**Hand-over after the visit to the hospital's molecular laboratory**

They need a thermo-shaker: a bench instrument that keeps capped microtubes hot while it shakes them. Sample preparation is now split between a heater and a shaker, and samples cool on the way.

- **Tubes:** places for at least 18 of 1.5 mL (10.8 mm under the rim, 39.5 mm long, snap cap) and 12 of 0.5 mL (7.9 mm under the rim). Both taper at 17 degrees.
- **Shaking:** their validated methods fix a horizontal circle 2 mm across and 200 to 1,500 rpm. Every tube must get the same motion.
- **Heat:** steps from 37 to 95 °C, in a room at 20 to 28 °C. From 20 to 95 °C within 20 minutes. Nothing is held below room temperature.
- **Bench:** at most 240 mm wide, 340 deep and 200 high with the cover shut, and 6.5 kg. It must not creep at any speed, full or empty, even on a wet bench.
- **Duty:** 8 hours a day, 250 days a year, for five years.
- **Mains:** 230 V through a C13 cord, to IEC 61010-1. Six units share a circuit, so 150 VA each at most.
- **Cleaning:** 20 mL spilled over the tubes must not reach live parts. Surfaces are wiped with 70% ethanol. Whatever holds the tubes must come off with one hand tool, without opening the case.
- **Use:** gloved hands. The tubes are covered but visible, and the cover stays open by itself during loading.

We expect 2,000 a year at a factory cost of 280 euros. We build small bench instruments, put together by hand. There is no time to balance or shim each unit, and new tooling has to pay for itself in two years.

# The design

## What 1,500 rpm asks of a light instrument

A 1 mm radius at 157 rad/s gives 0.001 × 157² = 24.6 m/s². I estimate 1.29 kg in orbit, so a force of 32 N goes round with the table. Five years are 10,000 h, or 900 million turns at full speed.

On a wet bench, with friction at 0.5, even the full 6.5 kg holds only 32 N. Weight alone leaves no margin, so the shaking mass must be balanced.

| Choice | Taken | Alternative, and why it loses |
|---|---|---|
| Guiding the table | three idler cranks | Four steel rods, 60 mm long and 50 mm from the axis. At 1.5 mm diameter the table's twisting resonance is near 1,100 rpm, inside the range. At 2 mm they see 3 × 206,000 × 2 × 1 / 60² = 343 MPa, reversed 900 million times where they are clamped and fret |
| Driving it | motor upright under the table | Motor beside it, with a belt: saves height that we don't need, and adds a shaft, two bearings and a tension to set |
| Standing still | two balance weights | One weight under the table, 47 mm below the moving mass: leaves 32 × 0.047 = 1.5 N m of rocking |
| Heating | 24 V film | 230 V film: puts mains in leads that flex at every turn |
| Cooling | none, room air | Thermoelectric modules with sink and fan: cost money for a range nobody asked for |

## One circle for every tube

The motor's shaft carries an eccentric, whose journal runs 1 mm off the axis in a 6902 bearing in the table. Three cranks of the same throw, 50 mm from the axis, join table and chassis through 608 bearings. They stop the table from turning, so every well follows the same path.

Four throws now have to agree, and nobody may shim them. Bearing seats are held in position within 0.03 mm and journals within 0.04 mm. The bearings have C3 clearance, so each crank can tilt slightly to take up the rest.

End play would let the table rock. A wave spring under the drive bearing pushes up with 96 N. Less the 13 N of weight, 83 N pulls on three cranks, 28 N each. The 32 N acts about 35 mm above the bearings, which changes a crank's load by up to 2 × 1.13 / (3 × 0.05) = 15 N. With the spring at its rated force all cranks stay in tension, at 13 to 43 N. The motor's front bearing is fixed axially to take the spring's thrust.

## Balance without a balancing bench

The moving mass (1,290 g mm) has its centre about 138 mm above the bench. A counterweight of 2,140 g mm sits opposite the journal at 91 mm, and a lower weight of 830 g mm on the journal's side at 19 mm.

- Force: 2,140 − 830 = 1,310 against 1,290 g mm.
- Couple: 2,140 × 91 = 194,700 against 1,290 × 138 + 830 × 19 = 193,800 g mm².

Both weights are fixed by their outline and thickness. Rolled plate can be 0.3 mm off its 8 mm, which shifts the counterweight by 2,140 × 0.3 / 8 = 80 g mm, or 2 N. Against 28 N of friction that needs no balancing of each unit, provided the case's rocking stays small (see below).

The chassis is one iron casting of about 2.2 kg. It carries motor and cranks and is also the ballast. The cost aim decides this: in aluminium the same shape weighs 0.8 kg, the instrument 4.4 kg, and friction of 22 N wouldn't hold it against the 25 N or so of plugging in the cord. Separate ballast would be another piece to buy and fit.

## Heat up, but not down

Block and plate hold about 0.86 kg of aluminium: 0.86 × 900 × 75 K = 58 kJ, or 12 minutes at 80 W before losses. Heater 80 W and motor 20 W fit a 108 W supply, and about 125 W are drawn from the mains.

The film is bonded under an 8 mm plate and has a 120 °C cut-out in series. A thermistor in the plate measures its temperature. A carrier of glass-filled PBT touches the plate on four pillars only and keeps heat from the bearings.

Cooling from 95 °C is slow, and the block can burn a hand that loads tubes or undoes its screws. A yellow hot-surface mark, 18 mm wide, therefore lies on the case in front of the block, where both jobs are done in sight of it. The display goes on showing the plate's temperature after heating stops. With the mains off, only the mark warns.

## Tubes, spills and the lid

The block has 20 wells of 11.0 mm in a 4 × 5 grid, and 15 of 8.1 mm between them. Four M4 screws with a 3 mm key hold it to the plate, their heads within reach from above.

A frame round the block catches spills on a deck, sealed by a sponge gasket, and drains them through a front spout. The spout ends outside a 3 mm rim round the case's opening. A kerb leads liquid to the rear corners, and a hood with a gutter covers the mains inlet.

The clear lid leaves 12 mm above the block. A capped 1.5 mL tube needs 10.5 mm.

## Pieces at 2,000 a year

Two years give 4,000 sets to carry the tools for moulding and casting. Whether they can isn't shown yet. The balance weights need no mould, only a drilling jig.

| Pieces | Material | Process | What it asks |
|---|---|---|---|
| Shell, base | ABS V0 | injection moulding | 3 mm walls, draft, slides for the shell's slots |
| Block frame, lid | PC | injection moulding | side pins for hinge holes, polished lid tool |
| Carrier | PBT-GF30 V0 | injection moulding | cored pillars |
| Foot (4) | rubber NR | compression moulding | tapered side |
| Overlay | PC film | formed, routed | low embosses |
| Pane | PC | die cut | one thickness |
| Gasket | silicone sponge | die cut | one thickness |
| Chassis | cast iron | sand cast, milled | all seats in one set-up |
| Table | aluminium A380 | die cast, milled | 3 mm web with ribs, seats in one set-up |
| Eccentric, cranks (3) | steel 11SMnPb30 | turned | second end in jaws bored off centre |
| Counterweight, lower weight | steel S235 | laser cut, drilled | flat outline |
| Heating plate, block | aluminium 6061-T6 | milled; block anodised | flat joint |
| Rear plate | galvanised steel DX51D | laser cut, bent | holes clear of the bend |
| Control board | FR4 | etched, soldered | wide heater tracks |

Bought: double-shaft brushless motor, 24 V supply, fused inlet, rocker switch, seven bearings, wave spring, film, sensor, cut-out, 20 × 2 character display, key switches, hot-surface label, cable mounts and fasteners.

## Order of assembly

1. Press the bearings into chassis and table, and fit the keepers of the crank bearings. Screw the counterweight to the eccentric.
2. Fit motor, lower weight and cranks to the chassis. Set the eccentric on a 1 mm feeler gauge and tighten it. Add the wave spring, and hold the table down while its crank screws go in.
3. Join film, sensor, cut-out, plate and carrier, and screw them to the table.
4. Fit feet, rear plate, supply and drive to the base, and wire them.
5. Fit pane, overlay, hot-surface label, display and board to the shell, plug in and close the case.
6. Join block, gasket and frame, screw this module down and hinge the lid to it.
7. Test earth and insulation, then calibrate.

## Check against the brief

| Target | Verdict |
|---|---|
| 18 and 12 places | met: 20 and 15 |
| 2 mm circle, same for all | met: 1 mm throws, within 0.04 mm |
| 200 to 1,500 rpm | to be tested at both ends |
| 37 to 95 °C | to be tested, the low end in a 28 °C room |
| 20 to 95 °C in 20 min | to be tested: 12 min before losses |
| 240 × 340 × 200 mm | met: 212 × 300 × 181.5 |
| 6.5 kg | met: 5.8 kg |
| No creeping | to be tested: 0.5 N left by estimate, about 1 N with full tubes and 2 N more with thin plate, against 28 N of friction; rocking near 1,200 rpm is still to be worked out |
| Five years' duty | to be tested, for flexing leads and grease |
| 230 V, C13 cord | met: C14 inlet |
| 150 VA | to be tested: 125 W, so the power factor must be 0.84 or better |
| IEC 61010-1 | missed: with the module off, a spill can reach mains terminals (see below); the rest is to be tested |
| 20 mL spill, ethanol | to be tested |
| Holder off with one tool | met: four screws, 3 mm key |
| Gloved use | to be tested: keys of 12 mm or more, about 3.5 N |
| Tubes visible, cover stays open | met: clear lid, rests at 105° |
| 280 euros | not costed; the one-piece iron chassis and heating without cooling serve it. Quotes and assembly time have to be added up before release |
| Tooling paid back in two years | not shown: tool prices must be set against the saving on 4,000 sets before tools are ordered |

A trade-off I accept:

- Taller screw-cap tubes don't fit under the lid.

A risk that stays open:

- The case's rocking mode on its feet, estimated at 1,200 rpm, lies in the speed range. Only the good balance keeps it small. How far the case rocks there, with full tubes and the weights at their thickness limits, must be worked out before release. If a foot can lift or creep, the feet need another stiffness or a wider stance.

One hazard I don't accept, and it holds up the release:

- With the module off, a 3 mm gap round the plate is open to spills, which can reach mains terminals in the case. The supply and the tabs behind inlet and switch need splash covers, which the model doesn't have. Their shape has to be worked out: they must shed liquid that runs down the leads looped over the supply, leave those leads free, and let the supply's air through. Then they are to be tested with 20 mL poured into the gap and for the supply's cooling.

design.py (build123d, millimetres) builds the pieces and their assembly, and ends with product, the parts list, where each made piece names the folder of its shop programs. Its other words: bodies: what moves as one, the first standing still; joins: how the copies of a body hold; joints: a tree, each at 0 in the pose drawn; after: joints that move first; holds_by: the pair that keeps a setting, or hand, or load; stops: copies that meet at the end of a range; loops: pins that close a linkage; followers: pushed along until they touch; springs: their two ends; order: each copy with the way it comes from, and how far; show: about six seconds of the product at work; comes_out: pulls right out; along: threaded on before the wire is fixed; tube: a soft hose that may be pinched shut; limbs: a latch, tab or flap that bends as part of its piece; yearly: how many are made in a year; spec: the ratings, loads, sizes and flows of such a product; harnesses: wires and cables with their ends, holds and runs, cut to length; tolerances: datums, sizes and fits that matter, by piece. Part 1 of 2:

FILE: design.py
"""Thermo-shaker with a block for twenty 1.5 mL and fifteen 0.5 mL tubes."""
from functools import cache
from math import cos, radians, sin, tan

from build123d import *


# Case
WIDTH, FRONT, SEAM, BOTTOM = 212, -150, 37, 10
DRAFT, SIDE_LEAN, BASE_LEAN = 1, 2, 20
WALL, INSIDE_R = 3, 0.5
NOSE_LEAN, NOSE_SLOPE, KNEE_Z, KNEE_R, NOSE_W, NOSE_R = 3, 52.5, 64, 70, 216, 30
TOP_Z, TOP_FALL, CROWN_R, EDGE_R = 150, 4, 1000, 1.5  # top: height on the middle of the case
LOFT_Z, REAR_R = 160, 8
REAR_AT_SEAM, REAR_AT_TOP = (117, 157), (96, 112)  # corner and middle of the bowed back
BAY_W, BAY_Y, PORT_W, PORT_Z = 90, 136, 78, (25, 66)  # flat and window for the mains parts
TRAY_W, TRAY_Z, TRAY_FRONT, TRAY_R, TRAY_DRAFT = 155, 136, (-40, -45), 5, 5
OPENING_GAP, RIM_T, RIM_H = 3, 1.5, 3  # spill rim round the heating plate
KERB, KERB_T, KERB_H = [(-56, 112.5), (0, 118.5), (56, 112.5)], 2, 2.5  # leads spills to the tray's rear corners
HOOD_OUT, GUTTER_W, GUTTER_H = 8, 5, 3  # over the mains parts
VENT_W, VENT_H, VENT_PITCH, VENT_COUNT, VENT_Y, VENT_ROWS = 3.2, 24, 6.4, 14, 34, (86, 113)  # the same on the right side
TONGUE_W, TONGUE_H, SEAM_PLAY = 135, 2.5, 0.2
LIP_T, LIP_H, LIP_L = 1.3, 3, 210
GRIP_L, GRIP_H, GRIP_X = 130, 7, 84
POSTS = [(x, y, z) for x in (-82, 82) for y, z in ((-118, 77), (98, 122))]  # case screws
POST_D, NEST_H, BOSS_D, PILOT_D, PILOT_DEPTH = 13.5, 2, 7, 2.8, 15
FEET, FOOT_D, FOOT_SEAT = [(x * s, y) for s in (-1, 1) for x, y in ((78, -92), (62, 113))], 22, 5.5
RIB_T, RIB_H, FLOOR = 1.8, 5, BOTTOM + WALL
HOT_MARK, HOT_MARK_Y = [(-10, -8), (10, -8), (0, 9.3)], -59.5  # on the top, in front of the block

# Panel: x across, y up the slope from the lower keys
PANEL_SLOPE = 51
PANEL = Plane((0, -129.3, 83.4), (1, 0, 0), (0, -sin(radians(PANEL_SLOPE)), cos(radians(PANEL_SLOPE))))
OVERLAY_W, OVERLAY_TOP, OVERLAY_BOTTOM, OVERLAY_R = 166, (80.5, 85.5), (-12.5, -20), 3
OVERLAY_GAP, BAND, PANEL_FLARE = 0.8, 0.6, 15
FILM, EMBOSS = 0.3, 0.6
ARROWS, ARROW_D = [(21.2 * (k - 1.5), y) for y in (22.5, 0) for k in range(4)], 13.5
START, START_D, MIX, MIX_SIZE = (63, 11), 17, (63, 59), (17, 12)
KEYS = [*ARROWS, START, MIX]
WINDOW, WINDOW_Y, WINDOW_R, PANE, PANE_T = (81, 16), 59.5, 1, (100, 34), 1
LCD_SIZE, LCD_BEZEL, LCD_X, HEADER_H = (116, 37), (93, 27), 54, 2.5  # 20 x 2 module
LCD_HOLES = [(x, WINDOW_Y + y) for x in (-LCD_X, LCD_X) for y in (-14.5, 14.5)]
BOARD_DEPTH, BOARD_T, SWITCH_H, KEY_TRAVEL = 9, 1.6, 9.5, 0.25
PANEL_HOLES = [*[(key, (6, 7)) for key in KEYS], ((0, WINDOW_Y), (LCD_BEZEL[0] + 1.6, LCD_BEZEL[1] + 1.6))]
PANEL_BOSS, PANEL_PILOT = 5.5, (2.3, 7)
BOARD_OUTLINE = [(-72, -12), (72, -12), (72, 66), (59, 66), (59, 39), (-72, 39)]
BOARD_HOLES = [(-52, 13), (-21.2, 11), (21.2, 11), (49, 13), (66, 44)]

# Drive: an eccentric and three idler cranks of one throw move the table on a 2 mm circle
AXIS_Y, THROW = 35, 1
TABLE_Y = AXIS_Y - THROW
CRANK_R = 50
CRANK_ANGLES, KEEPER_R, KEEPER_ANGLE = (90, 210, 330), 15.8, 110
CRANKS = [(CRANK_R * cos(radians(a)), CRANK_R * sin(radians(a))) for a in CRANK_ANGLES]
KEEPERS = [(x + KEEPER_R * cos(radians(a + b)), y + KEEPER_R * sin(radians(a + b)))  # screws whose washers lap the idlers' outer rings
           for (x, y), a in zip(CRANKS, CRANK_ANGLES) for b in (-KEEPER_ANGLE, KEEPER_ANGLE)]
CRANK_BEARING, DRIVE_BEARING, BEARING_W = (8, 12.5, 22), (15, 19.2, 28), 7  # 608 and 6902, C3 clearance: bore, inner ring, outside
# Only the outer rings are pressed, and a crank tilts in its two bearings to take up errors of throw and pitch
CRANK_SEAT, SEAT_LEAD = CRANK_BEARING[2] - 0.008, 0.4  # M6 in the chassis
UPPER_SEAT, DRIVE_SEAT = (b[2] - 0.02 for b in (CRANK_BEARING, DRIVE_BEARING))  # the tight end of N7 in the table, which runs warm
CRANK_JOURNAL, DRIVE_JOURNAL = CRANK_BEARING[0] - 0.01, DRIVE_BEARING[0] - 0.01
# A wave spring under the drive's inner ring lifts the table against the cranks, so that it can't rock in the bearings' end play
WAVE_SPRING, WAVE_H = (15.3, 18.3), 3
DECK, DECK_Y, DECK_T, DECK_Z, DECK_R, CAST_DRAFT = (150, 124), 5, 16, 78, 13, 2
LEGS, LEG_D, LEG_PIN = [(x, DECK_Y + y) for x in (-62, 62) for y in (-49, 49)], 18, 10
MOTOR_D, MOTOR_L, MOTOR_Z, SPIGOT_D, MOTOR_PCD, SHAFT_D, SHAFT_L, SHAFT_FLAT = 57, 45, 69, 25, 38, 8, 25, 3.5
MOTOR_HOLES = [(x * MOTOR_PCD / 2, y * MOTOR_PCD / 2) for x, y in ((1, 0), (0, 1), (-1, 0), (0, -1))]
POCKET_D, SCREW_SEAT, CRANK_HOLE = 60, 4.5, 16
EARTH, TIE_MOUNTS = (48, 56), [(-25, -48), (40, -48)]
HUB_D, HUB_H, HUB_Z, NECK_D = 38, 8, DECK_Z + 1, 20
# Balance in two planes: the counterweight opposes the throw, and the lower weight, under the motor, cancels the couple that is left
WEIGHT_R, WEIGHT_T, WEIGHT_HOLES = 37.5, 8, [(-11, 10), (11, 10)]
LOW_R, LOW_HUB, LOW_Z = 27.5, 10, MOTOR_Z - MOTOR_L - 1 - WEIGHT_T
CRANK_D, COLLAR_D, COLLAR_H, JOURNAL_L, CRANK_H, CRANK_TAP = 14, 11, 1, 6.7, 21, 10
FLATS, FLATS_Z = 12, 10  # for a spanner
TABLE_Z, TABLE_D, TABLE_H, WEB, SEAT_WALL, DIE_DRAFT = DECK_Z + CRANK_H, 132, 11, 3, 4, 3
EARS = [(x, y) for x in (-36, 36) for y in (-49, 49)]

# Heater
CARRIER_Z, CARRIER_H, CARRIER_T, AIR_GAP = TABLE_Z + TABLE_H, 16, 2.5, 2
PILLARS, PILLAR_D, PLATE_INSERT = [(x, y) for x in (-48, 48) for y in (-32, 32)], 10, (5, 8)
TIE_BAR, TIE_BRIDGE, BRIDGE_H = TABLE_D / 2 + 10, 47, 1.5
PLATE_Z, PLATE_T, LUG_R, LUG_BLEND, SINK_D, SUNK = CARRIER_Z + CARRIER_H, 8, 4, 3.5, 9, 0.3
HEATER_SIZE, HEATER_WINDOW, HEATER_T = (104, 72), (36, 32), 0.3
CUTOUT_Y, CUTOUT_PITCH, CUTOUT_D, CUTOUT_TABS = 5, 24, 16, 9
SENSOR_X, SENSOR_Y, SENSOR_D, SENSOR_DEPTH, SENSOR_OUT = 12, -6, 4, 5, 1.2

# Block module
BLOCK, BLOCK_Z, BLOCK_H, BLOCK_R = (110, 78), PLATE_Z + PLATE_T, 33.5, 2
FLANGE, FLANGE_R, FLANGE_TOP, FLANGE_T, LUG_H = (116, 100), 5, 15, 4, 22
GASKET_W, GASKET_T, GASKET_GAP = 3, 3, 2.25  # squeezed by a quarter
BLOCK_SCREWS = [(x, y) for x in (-26, 26) for y in (-43, 43)]
FRAME_SCREWS, FRAME_INSERT = [(x, y) for x in (-48, 48) for y in (-46, 46)], (4, 5)
LARGE_WELLS = [(30 * (i - 1.5), 15.5 * (j - 2)) for j in range(5) for i in range(4)]
SMALL_WELLS = [(30 * (i - 1), 14 * (j - 2)) for j in range(5) for i in range(3)]
LARGE, SMALL = (11, 11.3, 6.2, 31), (8.1, 9, 5.2, 22)  # holes for 1.5 and 0.5 mL tubes: bore, its depth, foot, whole depth
WELL_TAPER, DRILL_POINT, LEAD_IN = 8.5, 118, 0.5
LOADED, TUBE_L, TUBE_PROUD = [*LARGE_WELLS[:4], *LARGE_WELLS[8:12]], 39.5, 9.5
FRAME_W, FRAME_BACK, FRAME_CORNER, FRAME_FRONT, FRAME_R, FRAME_T = 130, 53, -52, -57.5, 3, 2
RIM_Z, FRAME_H, LID_H, LID_T = BLOCK_Z + 30, 23, 17.5, 2
TROUGH = RIM_Z - BLOCK_Z - FLANGE_TOP - GASKET_GAP - FRAME_T  # depth of the frame's deck under its rim
DRAIN, DRAIN_Y, DRAIN_T = (16, 2.8), FRAME_FRONT + 3.9, 1.5
HINGE_X, HINGE_W, HINGE_OUT, KNUCKLE_R, CHEEK_W, HINGE_PLAY, HINGE_HOLE = 38, 13, 5.5, 3.5, 4, 0.3, 2.2
HINGE_L, HINGE_RIBS = HINGE_W + 2 * (HINGE_PLAY + CHEEK_W), [HINGE_X - 4.5, HINGE_X + 3.5]
HINGE_Y, LID_OPEN, HEEL_T, LID_BACK = FRAME_BACK + HINGE_OUT, 105, 2, 3.2
TAB_W, TAB_OUT, TAB_Z, TAB_T = 28, 5, (-2, 4.5), 1.4
BEAD_W, BEAD_OUT, BEAD_H, SNAP, BARB_SLOPE, ARM_OUT, ARM_T = 3, 1, 0.6, 0.6, 35, 1.2, 1.5
BARB_Z = -BEAD_H - SNAP * tan(radians(BARB_SLOPE))

# Mains parts
SUPPLY_SIZE, SUPPLY_AT, SUPPLY_HOLES = (129, 97, 30), (-8, -78), [(-39, 0), (39, 0)]
REAR_W, REAR_T, REAR_Y, REAR_Z, REAR_H, REAR_FOOT = 84, 1.5, BAY_Y - WALL - 0.7, FLOOR + RIB_H, 52, 20
REAR_SCREWS, INLET_AT, INLET_CUT, INLET_PITCH = [(-30, -14), (30, -14)], (-13, 28), (27.5, 31.5), 36
TIE_BASES = [(44, 72, FLOOR, 0), (72, 30, FLOOR, 0), (10, -92, FLOOR + RIB_H + SUPPLY_SIZE[2], 90)]
TERMINAL_H, TERMINAL_W, TERMINAL_PITCH = 16, 14, 9.5
INLET_DEPTH, INLET_TABS, SWITCH_DEPTH, SWITCH_TABS = 17, [(-8, -8), (8, -8), (0, 8)], 12, [(0, -3.5), (0, 3.5)]
RING_T, SERRATED_T, NUT_H = 0.8, 0.5, 3.2  # ring terminal, washer and nut on the earth stud
EARTH_RINGS = [REAR_T + SERRATED_T, REAR_T + SERRATED_T + RING_T + NUT_H]  # the inlet's earth comes first, under a nut of its own
ROCKER_AT, ROCKER_CUT, ROCKER_SWING, STUD_AT = (27, 28), (13, 19.2), 24, (13, 14)
# The mains switch's click: a sprung plunger in the rocker's stem rides over the fulcrum of the contact blade
ROCKER_TILT, ROCKER_STOP, STEM_D, STEM_L, CHAMBER = ROCKER_SWING / 2, 2, 4.6, 7.5, (5.2, 11.6, 10.8)
BLADE_W, BLADE_T, BLADE_TILT, FULCRUM_H = 5, 0.5, 15, 1.5
PLUNGER_D, PLUNGER_L, PLUNGER_PLAY = 3, 3.5, 0.1
CLICK_WIRE, CLICK_D, CLICK_COILS, CLICK_FREE, CLICK_FITTED, CLICK_RATE = 0.35, 2.8, 8, 10, 6.4, 1.3  # the plunger's spring
FULCRUM = CHAMBER[2] - FULCRUM_H  # from the rocker's pivot, as is the centre of the plunger's nose
PLUNGER_IN = FULCRUM - BLADE_T - PLUNGER_D / 2
PLUNGER_OUT = (FULCRUM * cos(radians(BLADE_TILT)) - BLADE_T - PLUNGER_D / 2) / cos(radians(ROCKER_TILT + BLADE_TILT))
SPRING_ENDS = (PLUNGER_L - PLUNGER_OUT, PLUNGER_L - PLUNGER_OUT + CLICK_FITTED)

UP = (Align.CENTER, Align.CENTER, Align.MIN)
DOWN = (Align.CENTER, Align.CENTER, Align.MAX)
FLIP = Rot(180, 0, 0)


def slope(angle):
    return tan(radians(angle))


def peg(d, h, draft=DRAFT, mode=Mode.ADD):
    """A cone of diameter d at its tip, which stands h above the place (below it, if negative)."""
    root = d / 2 + abs(h) * slope(draft)
    Cone(*((root, d / 2) if h > 0 else (d / 2, root)), abs(h), align=UP if h > 0 else DOWN, mode=mode)


def bore(d, h):
    """A plain hole from the place, h upward (downward, if negative)."""
    Cylinder(d / 2, abs(h), align=UP if h > 0 else DOWN, mode=Mode.SUBTRACT)


def lead_in(d, size):
    """The chamfer on a hole of diameter d that goes down from the place."""
    Cone(d / 2, d / 2 + size, size, align=DOWN, mode=Mode.SUBTRACT)


def plate_outline(grow=0):
    """The heating plate and the block's foot, with four lugs for the screws."""
    with BuildSketch() as outline:
        RectangleRounded(*BLOCK, BLOCK_R)
        for x, y in BLOCK_SCREWS[1::2]:
            SlotCenterPoint((x, 0), (x, y), 2 * LUG_R)
        fillet([v for v in outline.vertices() if abs(abs(v.Y) - BLOCK[1] / 2) < 0.01 and abs(v.X) < BLOCK[0] / 2 - 2 * BLOCK_R], LUG_BLEND)
        if grow:
            offset(amount=grow)
    return outline.sketch


def bowed(width, back, front, radius, inset=0):
    """A rounded outline whose back and front are each (y at the corners, y in the middle)."""
    with BuildSketch() as outline:
        with BuildLine():
            for x, (corner, middle), other in ((width / 2, back, front), (-width / 2, front, back)):
                Line((x, corner), (-x, corner)) if corner == middle else ThreePointArc((x, corner), (0, middle), (-x, corner))
                Line((-x, corner), (-x, other[0]))
        make_face()
        fillet(outline.vertices(), radius)
        if inset:
            offset(amount=-inset)
    return outline.sketch


# ---- Case

def case_plan(rear, narrower, inset):
    return bowed(WIDTH - 2 * narrower, rear, (FRONT - 30, FRONT - 30), REAR_R, inset)


def bay(inset, way):
    """The flat in the back, drafted upward (way 1) or downward (-1) from the seam."""
    with BuildPart() as flat:
        with BuildSketch(Plane.XY.offset(SEAM + way * 110)), Locations((0, BAY_Y + 30)):
            Rectangle(BAY_W + 2 * (inset + 110 * slope(DRAFT)), 60 + 2 * (inset + 110 * slope(DRAFT)))
        with BuildSketch(Plane.XY.offset(SEAM)), Locations((0, BAY_Y + 30)):
            Rectangle(BAY_W + 2 * inset, 60 + 2 * inset)
        loft(ruled=True)
    return flat.part


def overlay_outline(inset=0, top=OVERLAY_TOP):
    return bowed(OVERLAY_W, top, OVERLAY_BOTTOM, OVERLAY_R, inset)


@cache
def shell_body(inset):
    """The shell's outer shape, or the shape that lies inset inside it."""
    knee = FRONT + (KNEE_Z - SEAM) * slope(NOSE_LEAN)
    with BuildPart() as nose:
        with BuildSketch(Plane.YZ) as side:
            Polygon((knee - KNEE_Z * slope(NOSE_LEAN), 0), (250, 0), (250, KNEE_Z + 150), (knee + 150 / slope(NOSE_SLOPE), KNEE_Z + 150), (knee, KNEE_Z), align=None)
            fillet(side.vertices().sort_by_distance((knee, KNEE_Z, 0))[0], KNEE_R)
            if inset:
                offset(amount=-inset)
        extrude(amount=NOSE_W / 2 - inset, both=True)
        fillet([e for e in nose.edges() if e.center().Y < 0 and abs(e.center().X) > 1], NOSE_R - inset)
    with BuildPart() as body:
        with BuildSketch(Plane.XY.offset(SEAM)):
            add(case_plan(REAR_AT_SEAM, 0, inset))
        with BuildSketch(Plane.XY.offset(LOFT_Z)):
            add(case_plan(REAR_AT_TOP, (LOFT_Z - SEAM) * slope(SIDE_LEAN), inset))
        loft(ruled=True)
        add(nose.part, mode=Mode.INTERSECT)
        with Locations(Pos(0, 0, TOP_Z) * Rot(-TOP_FALL, 0, 0) * Pos(0, 0, -CROWN_R)):
            Cylinder(CROWN_R - inset, 400, rotation=(90, 0, 0), mode=Mode.INTERSECT)
        if not inset:
            fillet(body.faces().sort_by(Axis.Z)[-1].edges(), EDGE_R)
        # tray for the block module, open to the back
        with BuildSketch(Plane.XY.offset(TRAY_Z - inset)):
            add(bowed(TRAY_W, (150, 150), TRAY_FRONT, TRAY_R, -inset))
        extrude(amount=30, taper=-TRAY_DRAFT, mode=Mode.SUBTRACT)
        # panel recess, which runs out through the top
        with BuildSketch(PANEL.offset(BAND if not inset else -inset)):
            add(overlay_outline(-OVERLAY_GAP - inset, (110, 110)))
        extrude(amount=12, taper=-PANEL_FLARE, mode=Mode.SUBTRACT)
        add(bay(inset, 1), mode=Mode.SUBTRACT)
    return body.part


def vents():
    with BuildPart() as slots:
        with Locations(*[(x, VENT_Y, z) for x in (-WIDTH / 2, WIDTH / 2) for z in VENT_ROWS]), GridLocations(0, VENT_PITCH, 1, VENT_COUNT):
            Box(14, VENT_W, VENT_H)
    return slots.part


def panel_boss():
    """Post for a board's screw, its end on z = 0. It leans out uphill so that it leaves the core."""
    height = BOARD_DEPTH - WALL
    uphill = height * slope(PANEL_SLOPE + 2 * DRAFT)
    with BuildPart() as boss:
        with BuildSketch():
            RectangleRounded(PANEL_BOSS, PANEL_BOSS, 1)
        with BuildSketch(Plane.XY.offset(height)), Locations((0, uphill / 2)):
            RectangleRounded(PANEL_BOSS + 0.4, PANEL_BOSS + uphill, 1)
        loft(ruled=True)
    return boss.part


def pane_rebate():
    """The pane's ledge; the rebate's upper wall leans uphill so that it leaves the cavity."""
    uphill = PANE_T * slope(PANEL_SLOPE + 2 * DRAFT)
    with BuildPart() as rebate:
        with BuildSketch(PANEL.offset(-PANE_T)), Locations((0, WINDOW_Y)):
            Rectangle(PANE[0] + 0.6, PANE[1] + 0.6)
        with BuildSketch(PANEL), Locations((0, WINDOW_Y + uphill / 2)):
            Rectangle(PANE[0] + 0.8, PANE[1] + 0.6 + uphill)
        loft(ruled=True)
    return rebate.part


def hood():
    """Stands round the window for the mains parts; its gutter empties to both sides."""
    top = PORT_Z[1] + WALL + GUTTER_H
    with BuildPart() as cover:
        with BuildSketch(Plane.XY.offset(SEAM)), Locations((0, BAY_Y - WALL + 1)):
            Rectangle(PORT_W + 2 * WALL - 1, HOOD_OUT + WALL - 1, align=(Align.CENTER, Align.MIN))
        extrude(amount=top - SEAM, taper=DRAFT)
        with BuildSketch(Plane.XY.offset(top - GUTTER_H)), Locations((0, BAY_Y + GUTTER_W)):
            Rectangle(BAY_W, 20, align=(Align.CENTER, Align.MAX))
        extrude(amount=GUTTER_H, taper=-3, mode=Mode.SUBTRACT)
    return cover.part


def seam_cuts():
    """Notch for the base's tongue, window for the mains parts, rebates for the lips, opening for the heating plate."""
    with BuildPart() as cuts:
        with BuildSketch(Plane.XZ.offset(-FRONT)), Locations((0, SEAM)):
            Trapezoid(TONGUE_W + 4 * SEAM_PLAY, TONGUE_H + SEAM_PLAY, 50, align=(Align.CENTER, Align.MIN))
        extrude(amount=5, both=True)
        with BuildSketch(Plane.XZ.offset(-BAY_Y)), Locations((0, SEAM)):
            Trapezoid(PORT_W, PORT_Z[1] - SEAM, 90 - DRAFT, align=(Align.CENTER, Align.MIN))
        extrude(amount=5)
        extrude(cuts.faces().filter_by(Plane.XZ).sort_by(Axis.Y)[-1], HOOD_OUT + 1)
        with BuildSketch(Plane.XY.offset(SEAM)), GridLocations(WIDTH - 2 * WALL, 0, 2, 1):
            Rectangle(2 * (LIP_T + SEAM_PLAY), LIP_L + 2 * SEAM_PLAY)
        extrude(amount=LIP_H + SEAM_PLAY, taper=SIDE_LEAN)
        with BuildSketch(Plane.XY.offset(TRAY_Z + RIM_H)), Locations((0, AXIS_Y)):
            add(plate_outline(OPENING_GAP))
        extrude(amount=-RIM_H - WALL - 1, taper=-DRAFT)
    return cuts.part


def make_shell(drilled=True):
    with BuildPart() as bosses:
        for x, y, z in POSTS:
            with Locations((x, y, z + 35)):
                peg(BOSS_D, -35)
        # three ribs hook over the rear plate and take the push of the mains plug
        with BuildSketch(Plane.XY.offset(REAR_Z + REAR_H - 5)), Locations((0, REAR_Y - REAR_T - 4.3)), GridLocations(30, 0, 3, 1):
            Rectangle(1.4, 20, align=(Align.CENTER, Align.MIN))
        extrude(amount=60, taper=-0.5)
        with BuildSketch(Plane.XY.offset(REAR_Z + REAR_H + 0.5)), Locations((0, REAR_Y - REAR_T - 0.2)):
            Rectangle(REAR_W, 20, align=(Align.CENTER, Align.MIN))
        extrude(amount=6, dir=(0, 0, -1), taper=-3, mode=Mode.SUBTRACT)
        add(shell_body(WALL / 2), mode=Mode.INTERSECT)
    with BuildPart() as shell:
        add(shell_body(0))
        add(shell_body(WALL), mode=Mode.SUBTRACT)
        with BuildSketch(PANEL):
            add(overlay_outline(-OVERLAY_GAP))
        extrude(amount=2, dir=(0, -slope(5), 1), mode=Mode.SUBTRACT)
        with BuildSketch(Plane.XY.offset(TRAY_Z)), Locations((0, AXIS_Y)):
            add(plate_outline(OPENING_GAP + RIM_T))
        extrude(amount=RIM_H, taper=DRAFT)
        with BuildSketch(Plane.XY.offset(TRAY_Z)):
            SlotArc(Edge.make_three_point_arc(*KERB), KERB_T)
        extrude(amount=KERB_H, taper=DRAFT)
        add([bosses.part, hood()])
        with Locations(*POSTS):
            peg(PILOT_D - 0.1, PILOT_DEPTH, 0.5, Mode.SUBTRACT)
        with Locations(PANEL.offset(-BOARD_DEPTH)), Locations(*BOARD_HOLES, *LCD_HOLES):
            add(panel_boss())
            if drilled:
                bore(*PANEL_PILOT)
        for place, size in PANEL_HOLES:
            with Locations(PANEL), Locations(place):
                Box(*size, WALL, align=DOWN, mode=Mode.SUBTRACT)
        add([vents(), seam_cuts(), pane_rebate()], mode=Mode.SUBTRACT)
    return shell.part


@cache
def base_body(inset):
    """The base's outer shape, or the shape that lies inset inside it."""
    with BuildPart() as body:
        for z in (BOTTOM + inset, SEAM):
            lean = (SEAM - z) * slope(BASE_LEAN)
            with BuildSketch(Plane.XY.offset(z)):
                add(case_plan([y - lean for y in REAR_AT_SEAM], lean, inset))
                with Locations((0, FRONT + lean + inset)):
                    RectangleRounded(NOSE_W - 2 * (lean + inset), 400, NOSE_R - lean - inset, align=(Align.CENTER, Align.MIN), mode=Mode.INTERSECT)
        loft(ruled=True)
        fillet(body.faces().sort_by(Axis.Z)[0].edges(), 2 * INSIDE_R if inset else WALL)
        add(bay(inset, -1), mode=Mode.SUBTRACT)
        # finger recesses under both sides
        with BuildSketch(Plane.YZ.offset(GRIP_X - inset)), Locations((0, BOTTOM)):
            Trapezoid(GRIP_L + 4.5 * inset, GRIP_H + inset, 25, align=(Align.CENTER, Align.MIN))
        grip = extrude(amount=30, mode=Mode.PRIVATE)
        grip = split(grip, Plane((GRIP_X - inset, 0, BOTTOM), z_dir=(1, 0, -slope(BASE_LEAN))), mode=Mode.PRIVATE)
        add([grip, mirror(grip, Plane.YZ, mode=Mode.PRIVATE)], mode=Mode.SUBTRACT)
    return body.part


def make_base():
    legs = [(x, AXIS_Y + y) for x, y in LEGS]
    supply = [(SUPPLY_AT[0] + x, SUPPLY_AT[1] + y) for x, y in SUPPLY_HOLES]
    rear = [(x, REAR_Y + y) for x, y in REAR_SCREWS]
    with BuildPart() as base:
        add(base_body(0))
        add(base_body(WALL), mode=Mode.SUBTRACT)
        with BuildSketch(Plane.XZ.offset(-FRONT)), Locations((0, SEAM)):
            Trapezoid(TONGUE_W, TONGUE_H, 50, align=(Align.CENTER, Align.MIN))
        extrude(amount=-WALL)
        with BuildSketch(Plane.XY.offset(SEAM)), GridLocations(WIDTH - 2 * WALL + LIP_T, 0, 2, 1):
            Rectangle(LIP_T, LIP_L)
        extrude(amount=LIP_H, taper=DRAFT)
        with BuildSketch(Plane.XZ.offset(-BAY_Y)), Locations((0, SEAM)):
            Trapezoid(PORT_W, SEAM - PORT_Z[0], 90 - DRAFT, rotation=180, align=(Align.CENTER, Align.MIN))
        extrude(amount=5, both=True, mode=Mode.SUBTRACT)
        # ribs stiffen the floor under the chassis; those that carry the supply are open in the middle, for air
        with BuildSketch(Plane.XY.offset(FLOOR)):
            with Locations(*[(0, y) for x, y in legs[:2]]):
                Rectangle(2 * legs[2][0] + RIB_T, RIB_T)
            with Locations((0, SUPPLY_AT[1])), GridLocations(2 * legs[2][0] - 20, 70, 2, 2):
                Rectangle(20 + RIB_T, RIB_T)
            with Locations(*[(x, SUPPLY_AT[1] - 35) for x, y in legs[::2]]):
                Rectangle(RIB_T, legs[1][1] - SUPPLY_AT[1] + 35, align=(Align.CENTER, Align.MIN))
        extrude(amount=RIB_H, taper=0.5)
        with Locations((0, 0, FLOOR)):
            with Locations(*legs):
                peg(LEG_D + 7, RIB_H)
                peg(LEG_D + 3, RIB_H, -CAST_DRAFT, Mode.SUBTRACT)
            with Locations(*supply, *rear):
                peg(BOSS_D + 1, RIB_H)
            with Locations(*FEET):
                peg(BOSS_D, RIB_H)
            for x, y, z in POSTS:
                with Locations((x, y)):
                    peg(POST_D, z + NEST_H - FLOOR)
        for x, y, z in POSTS:
            with Locations((x, y, BOTTOM)):
                peg(POST_D - 4, z - WALL - BOTTOM, DRAFT, Mode.SUBTRACT)
            with Locations((x, y, z)):
                bore(3.9, -WALL)
                peg(BOSS_D + 2, NEST_H, -20, Mode.SUBTRACT)  # centres the shell's boss
        with Locations((0, 0, BOTTOM)):
            with Locations(*legs):
                bore(LEG_PIN + 0.3, WALL)
            for places, d in ((supply + rear, 3.4), (FEET, PILOT_D - 0.1)):
                with Locations(*places):
                    peg(d, WALL + RIB_H, 0.5, Mode.SUBTRACT)
            # air inlets under the motor and the supply
            with Locations((0, AXIS_Y + 20), (0, AXIS_Y - 15), SUPPLY_AT), GridLocations(VENT_PITCH, 0, 10, 1):
                Box(VENT_W, VENT_H, WALL, align=UP, mode=Mode.SUBTRACT)
    return base.part


def make_foot():
    with BuildPart() as foot:
        peg(FOOT_D - 3, -BOTTOM, 8)
        with Locations((0, 0, -BOTTOM)):
            peg(9, BOTTOM - FOOT_SEAT, 3, Mode.SUBTRACT)
        bore(3.6, -BOTTOM)
        fillet(foot.faces().sort_by(Axis.Z)[0].outer_wire().edges(), 1.5)
    return foot.part


def key_domes(z):
    """The embossed keys, standing on height z."""
    with BuildPart() as domes:
        with BuildSketch(Plane.XY.offset(z)):
            with Locations(*ARROWS):
                Circle(ARROW_D / 2)
            with Locations(START):
                Circle(START_D / 2)
            with Locations(MIX):
                SlotOverall(*MIX_SIZE)
        extrude(amount=EMBOSS, taper=62)
    return domes.part


def make_overlay():
    with BuildPart() as overlay:
        with BuildSketch():
            add(overlay_outline())
            with Locations((0, WINDOW_Y)):
                RectangleRounded(*WINDOW, WINDOW_R, mode=Mode.SUBTRACT)
        extrude(amount=FILM)
        add(key_domes(FILM))
        add(key_domes(0), mode=Mode.SUBTRACT)
    return overlay.part


def make_pane():
    with BuildPart() as pane:
        with BuildSketch():
            RectangleRounded(*PANE, 1)
        extrude(amount=PANE_T)
    return pane.part


def make_hot_mark():
    """Printed label, bent to the crown of the shell's top."""
    with BuildPart() as mark:
        with BuildSketch(Plane.XY.offset(-1)) as outline:
            Polygon(*HOT_MARK, align=None)
            fillet(outline.vertices(), 1.5)
        extrude(amount=2)
        with Locations((0, 0, -CROWN_R)):
            Cylinder(CROWN_R + FILM, 100, rotation=(90, 0, 0), mode=Mode.INTERSECT)
            Cylinder(CROWN_R, 100, rotation=(90, 0, 0), mode=Mode.SUBTRACT)
    return mark.part


def make_board():
    with BuildPart() as board:
        with BuildSketch() as outline:
            Polygon(*BOARD_OUTLINE, align=None)
            fillet(outline.vertices(), 1)
            with Locations(*BOARD_HOLES):
                Circle(3.2 / 2, mode=Mode.SUBTRACT)
        extrude(amount=BOARD_T)
    return board.part


def make_rear_plate():
    """Origin at the outside corner of its foot; the wall's outer face is y = 0."""
    with BuildPart() as plate:
        with BuildSketch(Plane.YZ) as section:
            Polygon((0, 0), (0, REAR_H), (-REAR_T, REAR_H), (-REAR_T, REAR_T), (-REAR_FOOT, REAR_T), (-REAR_FOOT, 0), align=None)
            fillet(section.vertices().sort_by_distance((-REAR_T, REAR_T, 0))[0], REAR_T)
            fillet(section.vertices().sort_by_distance((0, 0, 0))[0], 2 * REAR_T)
        extrude(amount=REAR_W / 2, both=True)
        with BuildSketch(Plane.XZ):
            with Locations(INLET_AT):
                Rectangle(*INLET_CUT)
                with GridLocations(INLET_PITCH, 0, 2, 1):
                    Circle(3.4 / 2)
            with Locations(ROCKER_AT):
                Rectangle(*ROCKER_CUT)
            with Locations(STUD_AT):
                Circle(4 / 2)
        extrude(amount=REAR_T, mode=Mode.SUBTRACT)
        with Locations(*REAR_SCREWS):
            bore(3.4, REAR_T)
    return plate.part


# ---- Drive

def chassis_casting(stock=0):
    """Ballast deck on four legs, with stock on its top and under its legs. The top is z = 0."""
    with BuildPart() as casting:
        with BuildSketch(Plane.XY.offset(stock)), Locations((0, DECK_Y)):
            RectangleRounded(*[s + 2 * stock * slope(CAST_DRAFT) for s in DECK], DECK_R + stock * slope(CAST_DRAFT))
        extrude(amount=-DECK_T - stock, taper=CAST_DRAFT)
        with Locations((0, 0, -DECK_T)), Locations(*LEGS):
            peg(LEG_D - 2 * stock * slope(1), BOTTOM - DECK_Z + DECK_T - stock, 1)
        underside = casting.faces().filter_by(Plane.XY).sort_by(Axis.Z)[-2]
        fillet([e for w in underside.inner_wires() for e in w.edges()], 2)
    return casting.part


def make_chassis():
    with BuildPart() as chassis:
        add(chassis_casting())
        bore(SPIGOT_D + 0.02, -DECK_T)
        with Locations((0, 0, MOTOR_Z - DECK_Z)):
            bore(POCKET_D, -DECK_T)
        with Locations(*MOTOR_HOLES):
            CounterBoreHole(4.5 / 2, 4, SCREW_SEAT, DECK_T)
        with Locations(*CRANKS):
            CounterBoreHole(CRANK_HOLE / 2, CRANK_SEAT / 2, BEARING_W, DECK_T)
            lead_in(CRANK_SEAT, SEAT_LEAD)
        with Locations(EARTH, *TIE_MOUNTS, *KEEPERS):
            bore(4, -DECK_T)
        # each leg ends in a pin through the base's floor, so that its screw tightens on iron
        with Locations((0, 0, BOTTOM - DECK_Z)), Locations(*LEGS):
            bore(2 * LEG_D, WALL)
            Cylinder(LEG_PIN / 2, WALL, align=UP)
            bore(5, 15)
    return chassis.part


def make_eccentric():
    top = TABLE_Z + BEARING_W - HUB_Z
    with BuildPart() as eccentric:
        Cylinder(HUB_D / 2, HUB_H, align=UP)
        Cylinder(NECK_D / 2, top - BEARING_W - WAVE_H, align=UP)
        with Locations((0, -THROW)):
            Cylinder(DRIVE_JOURNAL / 2, top, align=UP)
        chamfer(eccentric.edges().group_by(Axis.Z)[-1], 0.4)
        bore(SHAFT_D, top)
        with Locations(*WEIGHT_HOLES):
            bore(4, HUB_H)
        with Locations(Plane.XZ), Locations((0, HUB_H / 2)):
            bore(5, HUB_D)
    return eccentric.part


def make_counterweight():
    with BuildPart() as weight:
        with BuildSketch():
            Circle(WEIGHT_R)
            Circle(NECK_D / 2 + 0.3, mode=Mode.SUBTRACT)
            split(bisect_by=Plane.XZ, keep=Keep.BOTTOM)
        extrude(amount=WEIGHT_T)
        with Locations(*WEIGHT_HOLES):
            bore(4.5, WEIGHT_T)
    return weight.part


def lower_weight_outline():
    with BuildSketch() as outline:
        Circle(LOW_R)
        split(bisect_by=Plane.XZ, keep=Keep.TOP)
        Circle(LOW_HUB)
        fillet(outline.vertices().sort_by_distance((0, 0, 0))[:2], 2)
    return outline.sketch


def make_lower_weight():
    with BuildPart() as weight:
        extrude(lower_weight_outline(), WEIGHT_T, dir=(0, 0, 1))
        bore(SHAFT_D, WEIGHT_T)
        with Locations(Plane.XZ), Locations((0, WEIGHT_T / 2)):
            bore(4, -LOW_HUB)
    return weight.part


def make_crank():
    """Idler crank; z = 0 is the shoulder on the lower bearing."""
    with BuildPart() as crank:
        with Locations((0, 0, COLLAR_H)):
            Cylinder(CRANK_D / 2, CRANK_H - 2 * COLLAR_H, align=UP)
        for end in (FLIP, Pos(0, -THROW, CRANK_H)):
            with Locations(end):
                Cylinder(COLLAR_D / 2, COLLAR_H, align=DOWN)
                Cylinder(CRANK_JOURNAL / 2, JOURNAL_L, align=UP)
        with Locations((0, 0, FLATS_Z)), GridLocations(FLATS + 2, 0, 2, 1):
            Box(2, CRANK_D, CRANK_H, align=UP, mode=Mode.SUBTRACT)
        ends = crank.edges().group_by(Axis.Z)
        chamfer(ends[0] + ends[-1], 0.4)
        with Locations(FLIP, Pos(0, -THROW, CRANK_H)), Locations((0, 0, JOURNAL_L)):
            bore(5, -CRANK_TAP)
    return crank.part


SEATS = [((0, 0), DRIVE_SEAT), *[(at, UPPER_SEAT) for at in CRANKS]]


def table_casting(stock=0):
    """A ribbed web with four bearing bosses, which hang down to z = 0."""
    with BuildPart() as casting:
        with BuildSketch(Plane.XY.offset(TABLE_H)):
            Circle(TABLE_D / 2)
        extrude(amount=-TABLE_H + WEB, taper=DIE_DRAFT)
        with Locations((0, 0, WEB)):
            peg(TABLE_D - 2 * WEB - 2, TABLE_H - 2 * WEB, DIE_DRAFT, Mode.SUBTRACT)
        with BuildSketch(Plane.XY.offset(TABLE_H - WEB)), PolarLocations(0, 3, 90):
            Rectangle(TABLE_D - 2 * WEB, WEB)
        extrude(amount=2 * WEB - TABLE_H, taper=DIE_DRAFT)
        with Locations((0, 0, TABLE_H - WEB)):
            for at, d in SEATS:
                with Locations(at):
                    peg(d + 2 * SEAT_WALL - 1, WEB - TABLE_H, DIE_DRAFT)
            with Locations(*EARS, *KEEPERS):
                peg(8, WEB - TABLE_H, DIE_DRAFT)
        fillet(casting.edges().filter_by_position(Axis.Z, TABLE_H - WEB, TABLE_H - WEB), 0.8)
        for at, d in SEATS:
            with Locations(at):
                peg(d - 6, TABLE_H, DIE_DRAFT, Mode.SUBTRACT)
                if stock:
                    peg(d - 2 * stock - 0.8, BEARING_W - stock, DIE_DRAFT, Mode.SUBTRACT)
    return casting.part


def make_table():
    with BuildPart() as table:
        add(table_casting())
        for at, d in SEATS:
            with Locations(Pos(at) * FLIP):
                bore(d, -BEARING_W)
                lead_in(d, SEAT_LEAD)
        with Locations(*EARS, *KEEPERS):
            bore(4, TABLE_H)
    return table.part


# ---- Heater

def make_carrier():
    with BuildPart() as carrier:
        with BuildSketch():
            RectangleRounded(*BLOCK, 7)
        extrude(amount=CARRIER_H - AIR_GAP, taper=DRAFT)
        with BuildSketch(Plane.XY.offset(CARRIER_T)):
            RectangleRounded(*[s - 2 * CARRIER_T - 0.5 for s in BLOCK], 7 - CARRIER_T)
        extrude(amount=CARRIER_H, taper=-0.5, mode=Mode.SUBTRACT)
        fillet(carrier.faces().filter_by(Plane.XY).sort_by(Axis.Z)[1].edges(), INSIDE_R)
        # ears, and a tongue past the table's rim to which the wires are tied
        with BuildSketch():
            for x, y in EARS[1::2]:
                SlotCenterPoint((x, 0), (x, y), 11)
            Rectangle(6, TIE_BAR, align=(Align.CENTER, Align.MAX))
            with Locations((0, -TIE_BAR)):
                SlotOverall(12, 4)
        extrude(amount=CARRIER_T)
        with Locations((0, -TIE_BRIDGE)):  # a tie passes under this bridge
            Box(6, 9, CARRIER_T + BRIDGE_H, align=UP)
            Box(6, 4, BRIDGE_H, align=UP, mode=Mode.SUBTRACT)
        with BuildSketch(Plane.XZ.offset(BLOCK[1] / 2)), Locations((0, CARRIER_H)):
            Trapezoid(16, CARRIER_H - CARRIER_T, 80, rotation=180, align=(Align.CENTER, Align.MIN))
        extrude(amount=4, both=True, mode=Mode.SUBTRACT)
        with Locations(*EARS):
            bore(4.5, CARRIER_T)
        # the plate is screwed onto brass inserts, so that no hot plastic is clamped
        with Locations(*PILLARS):
            peg(PILLAR_D, CARRIER_H)
            with Locations((0, 0, CARRIER_H)):
                bore(PLATE_INSERT[0], -PLATE_INSERT[1])
                peg(4.5, CARRIER_T - CARRIER_H, DRAFT, Mode.SUBTRACT)
    return carrier.part


def make_plate():
    with BuildPart() as plate:
        extrude(plate_outline(), PLATE_T)
        with Locations((0, 0, PLATE_T)):
            with Locations(*BLOCK_SCREWS):
                bore(4, -PLATE_T)
                lead_in(4, LEAD_IN)
            with Locations(*PILLARS):
                CounterSinkHole(4.5 / 2, SINK_D / 2 + SUNK, PLATE_T, 90)
        with Locations((0, CUTOUT_Y)), GridLocations(CUTOUT_PITCH, 0, 2, 1):
            bore(3, PLATE_T)
        with Locations((SENSOR_X, SENSOR_Y)):
            bore(SENSOR_D, SENSOR_DEPTH)
    return plate.part


# ---- Block module

def cone_end(well):
    """Depth at which a well's taper meets its foot."""
    d, straight, foot, depth = well
    return straight + (d - foot) / 2 / slope(WELL_TAPER)


def well_shape(well):
    d, straight, foot, depth = well
    with BuildPart() as shape:
        with BuildSketch(Plane.XZ):  # the taper ends in a drilled foot
            Polygon((0, 0), (0, -depth), (foot / 2, foot / 2 / slope(DRILL_POINT / 2) - depth), (foot / 2, -cone_end(well)),
                    (d / 2, -straight), (d / 2, -LEAD_IN), (d / 2 + LEAD_IN, 0), align=None)
        revolve(axis=Axis.Z)
    return shape.part


def make_block():
    """The lugs guide four long screws, whose heads stay within a finger's reach; the flange carries gasket and frame."""
    with BuildPart() as block:
        with BuildSketch():
            RectangleRounded(*BLOCK, BLOCK_R)
        extrude(amount=BLOCK_H)
        chamfer(block.edges().group_by(Axis.Z)[-1], LEAD_IN)
        extrude(plate_outline(), LUG_H)
        with BuildSketch(Plane.XY.offset(FLANGE_TOP)):
            RectangleRounded(*FLANGE, FLANGE_R)
        extrude(amount=-FLANGE_T)
        for places, well in ((LARGE_WELLS, LARGE), (SMALL_WELLS, SMALL)):
            shape = well_shape(well)
            with Locations((0, 0, BLOCK_H)), Locations(*places):
                add(shape, mode=Mode.SUBTRACT)
        with Locations((0, 0, LUG_H)), Locations(*BLOCK_SCREWS):
            bore(4.5, -LUG_H)
            lead_in(4.5, LEAD_IN)
        with Locations(*FRAME_SCREWS):
            bore(3.4, FLANGE_TOP)
    return block.part


def make_gasket():
    """Drawn at its free thickness; the frame's deck squeezes it to GASKET_GAP."""
    with BuildPart() as gasket:
        extrude(plate_outline(GASKET_W), GASKET_T)
        extrude(plate_outline(), GASKET_T, mode=Mode.SUBTRACT)
    return gasket.part


def module_plan(inset=0, back=FRAME_BACK):
    return bowed(FRAME_W, (back, back), (FRAME_CORNER, FRAME_FRONT), FRAME_R, inset)


def hinge_cheek():
    with BuildPart() as cheek:
        with BuildSketch(Plane.YZ):
            Circle(KNUCKLE_R)
            Polygon((0, 0), (-HINGE_OUT - 1, 0), (-HINGE_OUT - 1, -15), (0, -KNUCKLE_R), align=None)
            Circle(HINGE_HOLE / 2, mode=Mode.SUBTRACT)
        extrude(amount=CHEEK_W, both=True)
        with BuildSketch():
            Rectangle(CHEEK_W, 20)
        extrude(amount=16, both=True, taper=DRAFT, mode=Mode.INTERSECT)
    return cheek.part


def make_frame():
    """The rim is z = 0. The deck is sealed to the block and drains at the front; the skirt under it stands out over the spill rim."""
    under = -TROUGH - FRAME_T
    with BuildPart() as frame:
        extrude(module_plan(), FRAME_H, dir=(0, 0, -1), taper=DRAFT)
        extrude(module_plan(FRAME_T), TROUGH, dir=(0, 0, -1), taper=DRAFT, mode=Mode.SUBTRACT)
        fillet(frame.faces().filter_by(Plane.XY).sort_by(Axis.Z)[1].edges(), INSIDE_R)
        with BuildSketch(Plane.XY.offset(under)):
            add(module_plan(FRAME_T - under * slope(DRAFT)))
        extrude(amount=-FRAME_H - under, taper=-0.5, mode=Mode.SUBTRACT)
        with BuildSketch(Plane.XY.offset(under)):
            add(plate_outline(0.4))
        extrude(amount=FRAME_T, mode=Mode.SUBTRACT)
        # spout
        with BuildSketch(Plane.XY.offset(under)), Locations((0, DRAIN_Y)):
            SlotOverall(*[s + 2 * DRAIN_T for s in DRAIN])
        extrude(amount=-FRAME_H - under, taper=0.5)
        with BuildSketch(Plane.XY.offset(1 - TROUGH)), Locations((0, DRAIN_Y)):
            SlotOverall(*DRAIN)
        extrude(amount=-FRAME_H, taper=-0.5, mode=Mode.SUBTRACT)
        # closed bosses for brass inserts, which stand on the block's flange and set the gasket's squeeze
        with Locations((0, 0, under - GASKET_GAP)), Locations(*FRAME_SCREWS):
            Cylinder(BOSS_D / 2, GASKET_GAP, align=UP)
            with Locations((0, 0, GASKET_GAP)):
                peg(BOSS_D, FRAME_INSERT[1] + 0.5)
            peg(FRAME_INSERT[0] - 0.1, FRAME_INSERT[1] + 1, 0.5, Mode.SUBTRACT)
        # ribs that back the lid's stop, and a pair of cheeks for each hinge
        with BuildSketch(Plane.XY.offset(-TROUGH)), Locations(*[(s * x, FRAME_BACK - 1) for s in (-1, 1) for x in HINGE_RIBS]):
            Rectangle(1.6, 8, align=(Align.CENTER, Align.MAX))
        extrude(amount=TROUGH, taper=0.5)
        cheek = hinge_cheek()
        with Locations((-HINGE_X, HINGE_Y), (HINGE_X, HINGE_Y)), GridLocations(HINGE_L - CHEEK_W, 0, 2, 1):
            add(cheek)
        # bead for the lid's snap
        with BuildSketch(Plane.YZ), Locations((FRAME_FRONT, 0)):
            Polygon((1, 0), (0.3 - BEAD_OUT, 0), (-BEAD_OUT, -0.3), (-BEAD_OUT, -BEAD_H), (1, -BEAD_H - (BEAD_OUT + 1) * slope(BARB_SLOPE)), align=None)
        extrude(amount=BEAD_W / 2, both=True)
    return frame.part


def lid_tab():
    """An open loop; in it a springy arm carries the barb that snaps under the frame's bead."""
    foot, height = Plane.XY.offset(TAB_Z[0]), TAB_Z[1] - TAB_Z[0]
    with BuildPart() as tab:
        with BuildSketch(foot), Locations((0, FRAME_FRONT)):
            RectangleRounded(TAB_W, 2 * TAB_OUT, 2.5)
        extrude(amount=height, taper=0.5)
        with BuildSketch(foot), Locations((0, FRAME_FRONT)):
            Rectangle(TAB_W - 2 * FRAME_T, 2 * (TAB_OUT - TAB_T))
        extrude(amount=height, taper=-0.5, mode=Mode.SUBTRACT)
        with BuildSketch(foot), Locations((BEAD_W / 2 + 0.2, FRAME_FRONT - ARM_OUT)):
            Rectangle(TAB_W / 2 + BEAD_W / 2 - 1, ARM_T, align=Align.MAX)
        extrude(amount=height, taper=0.5)
        with BuildSketch(Plane.YZ), Locations((FRAME_FRONT - BEAD_OUT + SNAP, BARB_Z)):
            Polygon((0, 0), (-1.2, 1.2 * slope(BARB_SLOPE)), (-1.2, TAB_Z[0] - BARB_Z), (-0.7, TAB_Z[0] - BARB_Z), align=None)
        extrude(amount=BEAD_W / 2, both=True)
        extrude(module_plan(0.5), TAB_Z[1], mode=Mode.SUBTRACT)
        extrude(module_plan(-0.3), TAB_Z[0], mode=Mode.SUBTRACT)
    return tab.part


def make_lid():
    """The rim is z = 0."""
    heel = (HINGE_OUT + 0.2 - HEEL_T * sin(radians(LID_OPEN))) / -cos(radians(LID_OPEN))  # meets the frame's back when open
    with BuildPart() as lid:
        extrude(module_plan(), LID_H, dir=(0, 0, 1), taper=DRAFT)
        fillet(lid.edges().group_by(Axis.Z)[-1], 1)
        extrude(module_plan(FRAME_T, FRAME_BACK - LID_BACK + FRAME_T), LID_H - LID_T, dir=(0, 0, 1), taper=DRAFT, mode=Mode.SUBTRACT)
        fillet(lid.faces().filter_by(Plane.XY).sort_by(Axis.Z)[-2].edges(), INSIDE_R)
        for x in (-HINGE_X, HINGE_X):
            with BuildSketch(Plane.YZ.offset(x)), Locations((HINGE_Y, 0)):
                Circle(KNUCKLE_R)
                Polygon((0, -HEEL_T), (heel, -HEEL_T), (heel, 0.8), (0, KNUCKLE_R), (1.5 - HINGE_OUT, 2 * KNUCKLE_R), (0.3 - HINGE_OUT, LID_H - 1.5),
                        (-1 - HINGE_OUT, LID_H - 1.5), (-1 - HINGE_OUT, 0), (0, 0), align=None)
                Circle(HINGE_HOLE / 2, mode=Mode.SUBTRACT)
            extrude(amount=HINGE_W / 2, both=True)
            # two slots leave three ribs on the knuckle
            with BuildSketch(Plane.XY.offset(HEEL_T)), Locations((x, FRAME_BACK + 0.3)), GridLocations(5.4, 0, 2, 1):
                Rectangle(3, 20, align=(Align.CENTER, Align.MIN))
            extrude(amount=LID_H, taper=-0.5, mode=Mode.SUBTRACT)
        add(lid_tab())
    return lid.part


# ---- Bought parts: their outsides only, and what clicks in the mains switch

def make_screw(d, length, head_d, head_h, key=0):
    """With a hexagon socket of size key, or else a cross recess."""
    with BuildPart() as screw:
        Cylinder(head_d / 2, head_h, align=UP)
        fillet(screw.edges().sort_by(Axis.Z)[-1], 0.4 if head_h >= d else 0.6 * head_h)
        Cylinder(d / 2, length, align=DOWN)
        with BuildSketch(Plane.XY.offset(head_h)):
            if key:
                RegularPolygon(key / 2, 6, major_radius=False)
            else:
                with PolarLocations(0, 2, 0, 180):
                    Rectangle(0.8 * d, 0.2 * d)
        extrude(amount=-head_h / 2, mode=Mode.SUBTRACT)
    return screw.part


def make_ring(inside, outside, h):
    with BuildPart() as ring:
        Cylinder(outside / 2, h, align=UP)
        if inside:
            bore(inside, h)
    return ring.part


def make_insert(d, outside, length):
    with BuildPart() as insert:
        Cylinder(outside / 2, length, align=DOWN)
        bore(d, -length)
    return insert.part


def make_socket_screw(d, length, key, sink=0):
    """A set screw or, with a head of diameter sink, a countersunk one; its top is z = 0."""
    with BuildPart() as screw:
        Cylinder(d / 2, length, align=DOWN)
        if sink:
            Cone(d / 2, sink / 2, (sink - d) / 2, align=DOWN)
        with BuildSketch():
            RegularPolygon(key / 2, 6, major_radius=False)
        extrude(amount=-d / 2, mode=Mode.SUBTRACT)
    return screw.part


def make_nut(d, flats, h, collar=0):
    """With a collar, a nylon-insert nut."""
    with BuildPart() as nut:
        with BuildSketch():
            RegularPolygon(flats / 2, 6, major_radius=False)
        extrude(amount=h)
        Cylinder(0.47 * flats, h + collar, align=UP)
        bore(d, h + collar)
    return nut.part


def make_motor():
    with BuildPart() as motor:
        Cylinder(MOTOR_D / 2, MOTOR_L, align=DOWN)
        Cylinder(SPIGOT_D / 2, 2, align=UP)
        with Locations((0, 0, 2)):
            bore(SHAFT_D + 0.05, -MOTOR_L - 2)
        with Locations(*MOTOR_HOLES):
            bore(4, -8)
    return motor.part


def make_motor_shaft():
    with BuildPart() as shaft:
        with Locations((0, 0, SHAFT_L)):
            Cylinder(SHAFT_D / 2 - 0.005, SHAFT_L + MOTOR_Z - LOW_Z, align=DOWN)
            with Locations((0, -SHAFT_FLAT - 1)):
                Box(SHAFT_D, 2, 18, align=DOWN, mode=Mode.SUBTRACT)
        with Locations((0, SHAFT_FLAT + 1, LOW_Z - MOTOR_Z)):
            Box(SHAFT_D, 2, WEIGHT_T, align=UP, mode=Mode.SUBTRACT)
    return shaft.part


def make_heater():
    with BuildPart() as heater:
        with BuildSketch():
            RectangleRounded(*HEATER_SIZE, 3)
            RectangleRounded(*HEATER_WINDOW, 3, mode=Mode.SUBTRACT)
            with Locations(*PILLARS):
                Circle(PILLAR_D / 2 + 1.5, mode=Mode.SUBTRACT)
        extrude(amount=-HEATER_T)
    return heater.part


def make_cutout():
    """Bimetal disc switch with a two-hole bracket and two 4.8 tabs."""
    with BuildPart() as cutout:
        with BuildSketch():
            SlotCenterToCenter(CUTOUT_PITCH, 7)
            with GridLocations(CUTOUT_PITCH, 0, 2, 1):
                Circle(1.6, mode=Mode.SUBTRACT)
        extrude(amount=-1)
        Cylinder(CUTOUT_D / 2, CUTOUT_TABS + 1, align=DOWN)
        with Locations((0, 0, -CUTOUT_TABS)):
            Box(30, 4.8, 0.5, rotation=(0, 0, 90))
    return cutout.part


def make_supply():
    length, width, height = SUPPLY_SIZE
    with BuildPart() as supply:
        Box(*SUPPLY_SIZE, align=UP)
        with Locations((length / 2, 0, TERMINAL_H)):
            Box(2 * TERMINAL_W, width, height, align=UP, mode=Mode.SUBTRACT)
        with Locations(((length - TERMINAL_W) / 2, 0, TERMINAL_H + 1)), GridLocations(0, TERMINAL_PITCH, 1, 7):
            add(make_screw(3.5, 2, 7, 2.6))
        with Locations(*SUPPLY_HOLES):
            bore(3, 5)
    return supply.part

def make_inlet():
    """IEC 60320 C14 with a fuse drawer; the flange lies on z = 0."""
    with BuildPart() as inlet:
        with BuildSketch():
            Polygon(*[(s * x, s * y) for s in (1, -1) for x, y in ((22, -3), (22, 3), (15, 17), (-15, 17))], align=None)
            with GridLocations(INLET_PITCH, 0, 2, 1):
                Circle(1.7, mode=Mode.SUBTRACT)
        extrude(amount=3)
        Box(INLET_CUT[0] - 0.4, INLET_CUT[1] - 0.4, INLET_DEPTH, align=DOWN)
        with BuildSketch(Plane.XY.offset(3)) as mouth, Locations((0, 5.5)):
            Rectangle(24.5, 16.5)
            chamfer(mouth.vertices().group_by(Axis.Y)[-1], 4.5)
        extrude(amount=-17, mode=Mode.SUBTRACT)
        with Locations((0, -10, 3)):
            Box(24, 9, 0.8, align=UP)
        for x, y, pin in ((-7, 3.5, 12), (7, 3.5, 12), (0, 7.5, 15)):
            with Locations((x, y, -14)):
                Box(2, 4, pin, align=UP)
        with Locations((0, 0, -INLET_DEPTH)), Locations(*INLET_TABS):
            Box(4.8, 0.8, 7, align=DOWN)
    return inlet.part


def make_switch():
    """The rocker stops on the floor of its pocket."""
    with BuildPart() as switch:
        Box(15, 21, 2, align=UP)
        Box(ROCKER_CUT[0] - 0.1, ROCKER_CUT[1] - 0.1, SWITCH_DEPTH, align=DOWN)
        with Locations((0, 0, 2)):
            Box(10.4, 16.6, 2 + ROCKER_STOP, align=DOWN, mode=Mode.SUBTRACT)
        Box(*CHAMBER, align=DOWN, mode=Mode.SUBTRACT)
        with BuildSketch(Plane.YZ), Locations((0, -FULCRUM)):
            Polygon((0, 0), (-FULCRUM_H, -FULCRUM_H), (FULCRUM_H, -FULCRUM_H), align=None)
        extrude(amount=CHAMBER[0] / 2, both=True)
        with Locations((0, 0, -SWITCH_DEPTH)), Locations(*SWITCH_TABS):
            Box(4.8, 0.8, 7, align=DOWN)
        Cylinder(1.05, 12, rotation=(0, 90, 0), mode=Mode.SUBTRACT)
    return switch.part


def make_rocker():
    underside = [(y, abs(y) * slope(ROCKER_TILT) - ROCKER_STOP / cos(radians(ROCKER_TILT))) for y in (-8, -3, 3, 8)]
    with BuildPart() as rocker:
        with BuildSketch(Plane.YZ):
            Circle(7.8)
            Polygon((-8, 4.4), *underside, (8, 4.4), (0, 3.4), align=None, mode=Mode.INTERSECT)
        extrude(amount=5, both=True)
        Cylinder(1, 11.8, rotation=(0, 90, 0))
        Cylinder(STEM_D / 2, STEM_L, align=DOWN)
        with Locations((0, 0, -STEM_L)):
            bore(PLUNGER_D + PLUNGER_PLAY, STEM_L + SPRING_ENDS[1])
    return rocker.part


def make_rocker_plunger():
    """The centre of its round nose is z = 0."""
    with BuildPart() as plunger:
        Cylinder(PLUNGER_D / 2, PLUNGER_L, align=UP)
        Sphere(PLUNGER_D / 2)
    return plunger.part


def make_contact_blade():
    reach = FULCRUM_H / slope(BLADE_TILT)
    with BuildPart() as blade:
        with BuildSketch(Plane.YZ):
            with BuildLine():
                Polyline((-reach, -FULCRUM_H), (0, 0), (reach, -FULCRUM_H))
                offset(amount=BLADE_T, side=Side.LEFT)
            make_face()
        extrude(amount=BLADE_W / 2, both=True)
    return blade.part
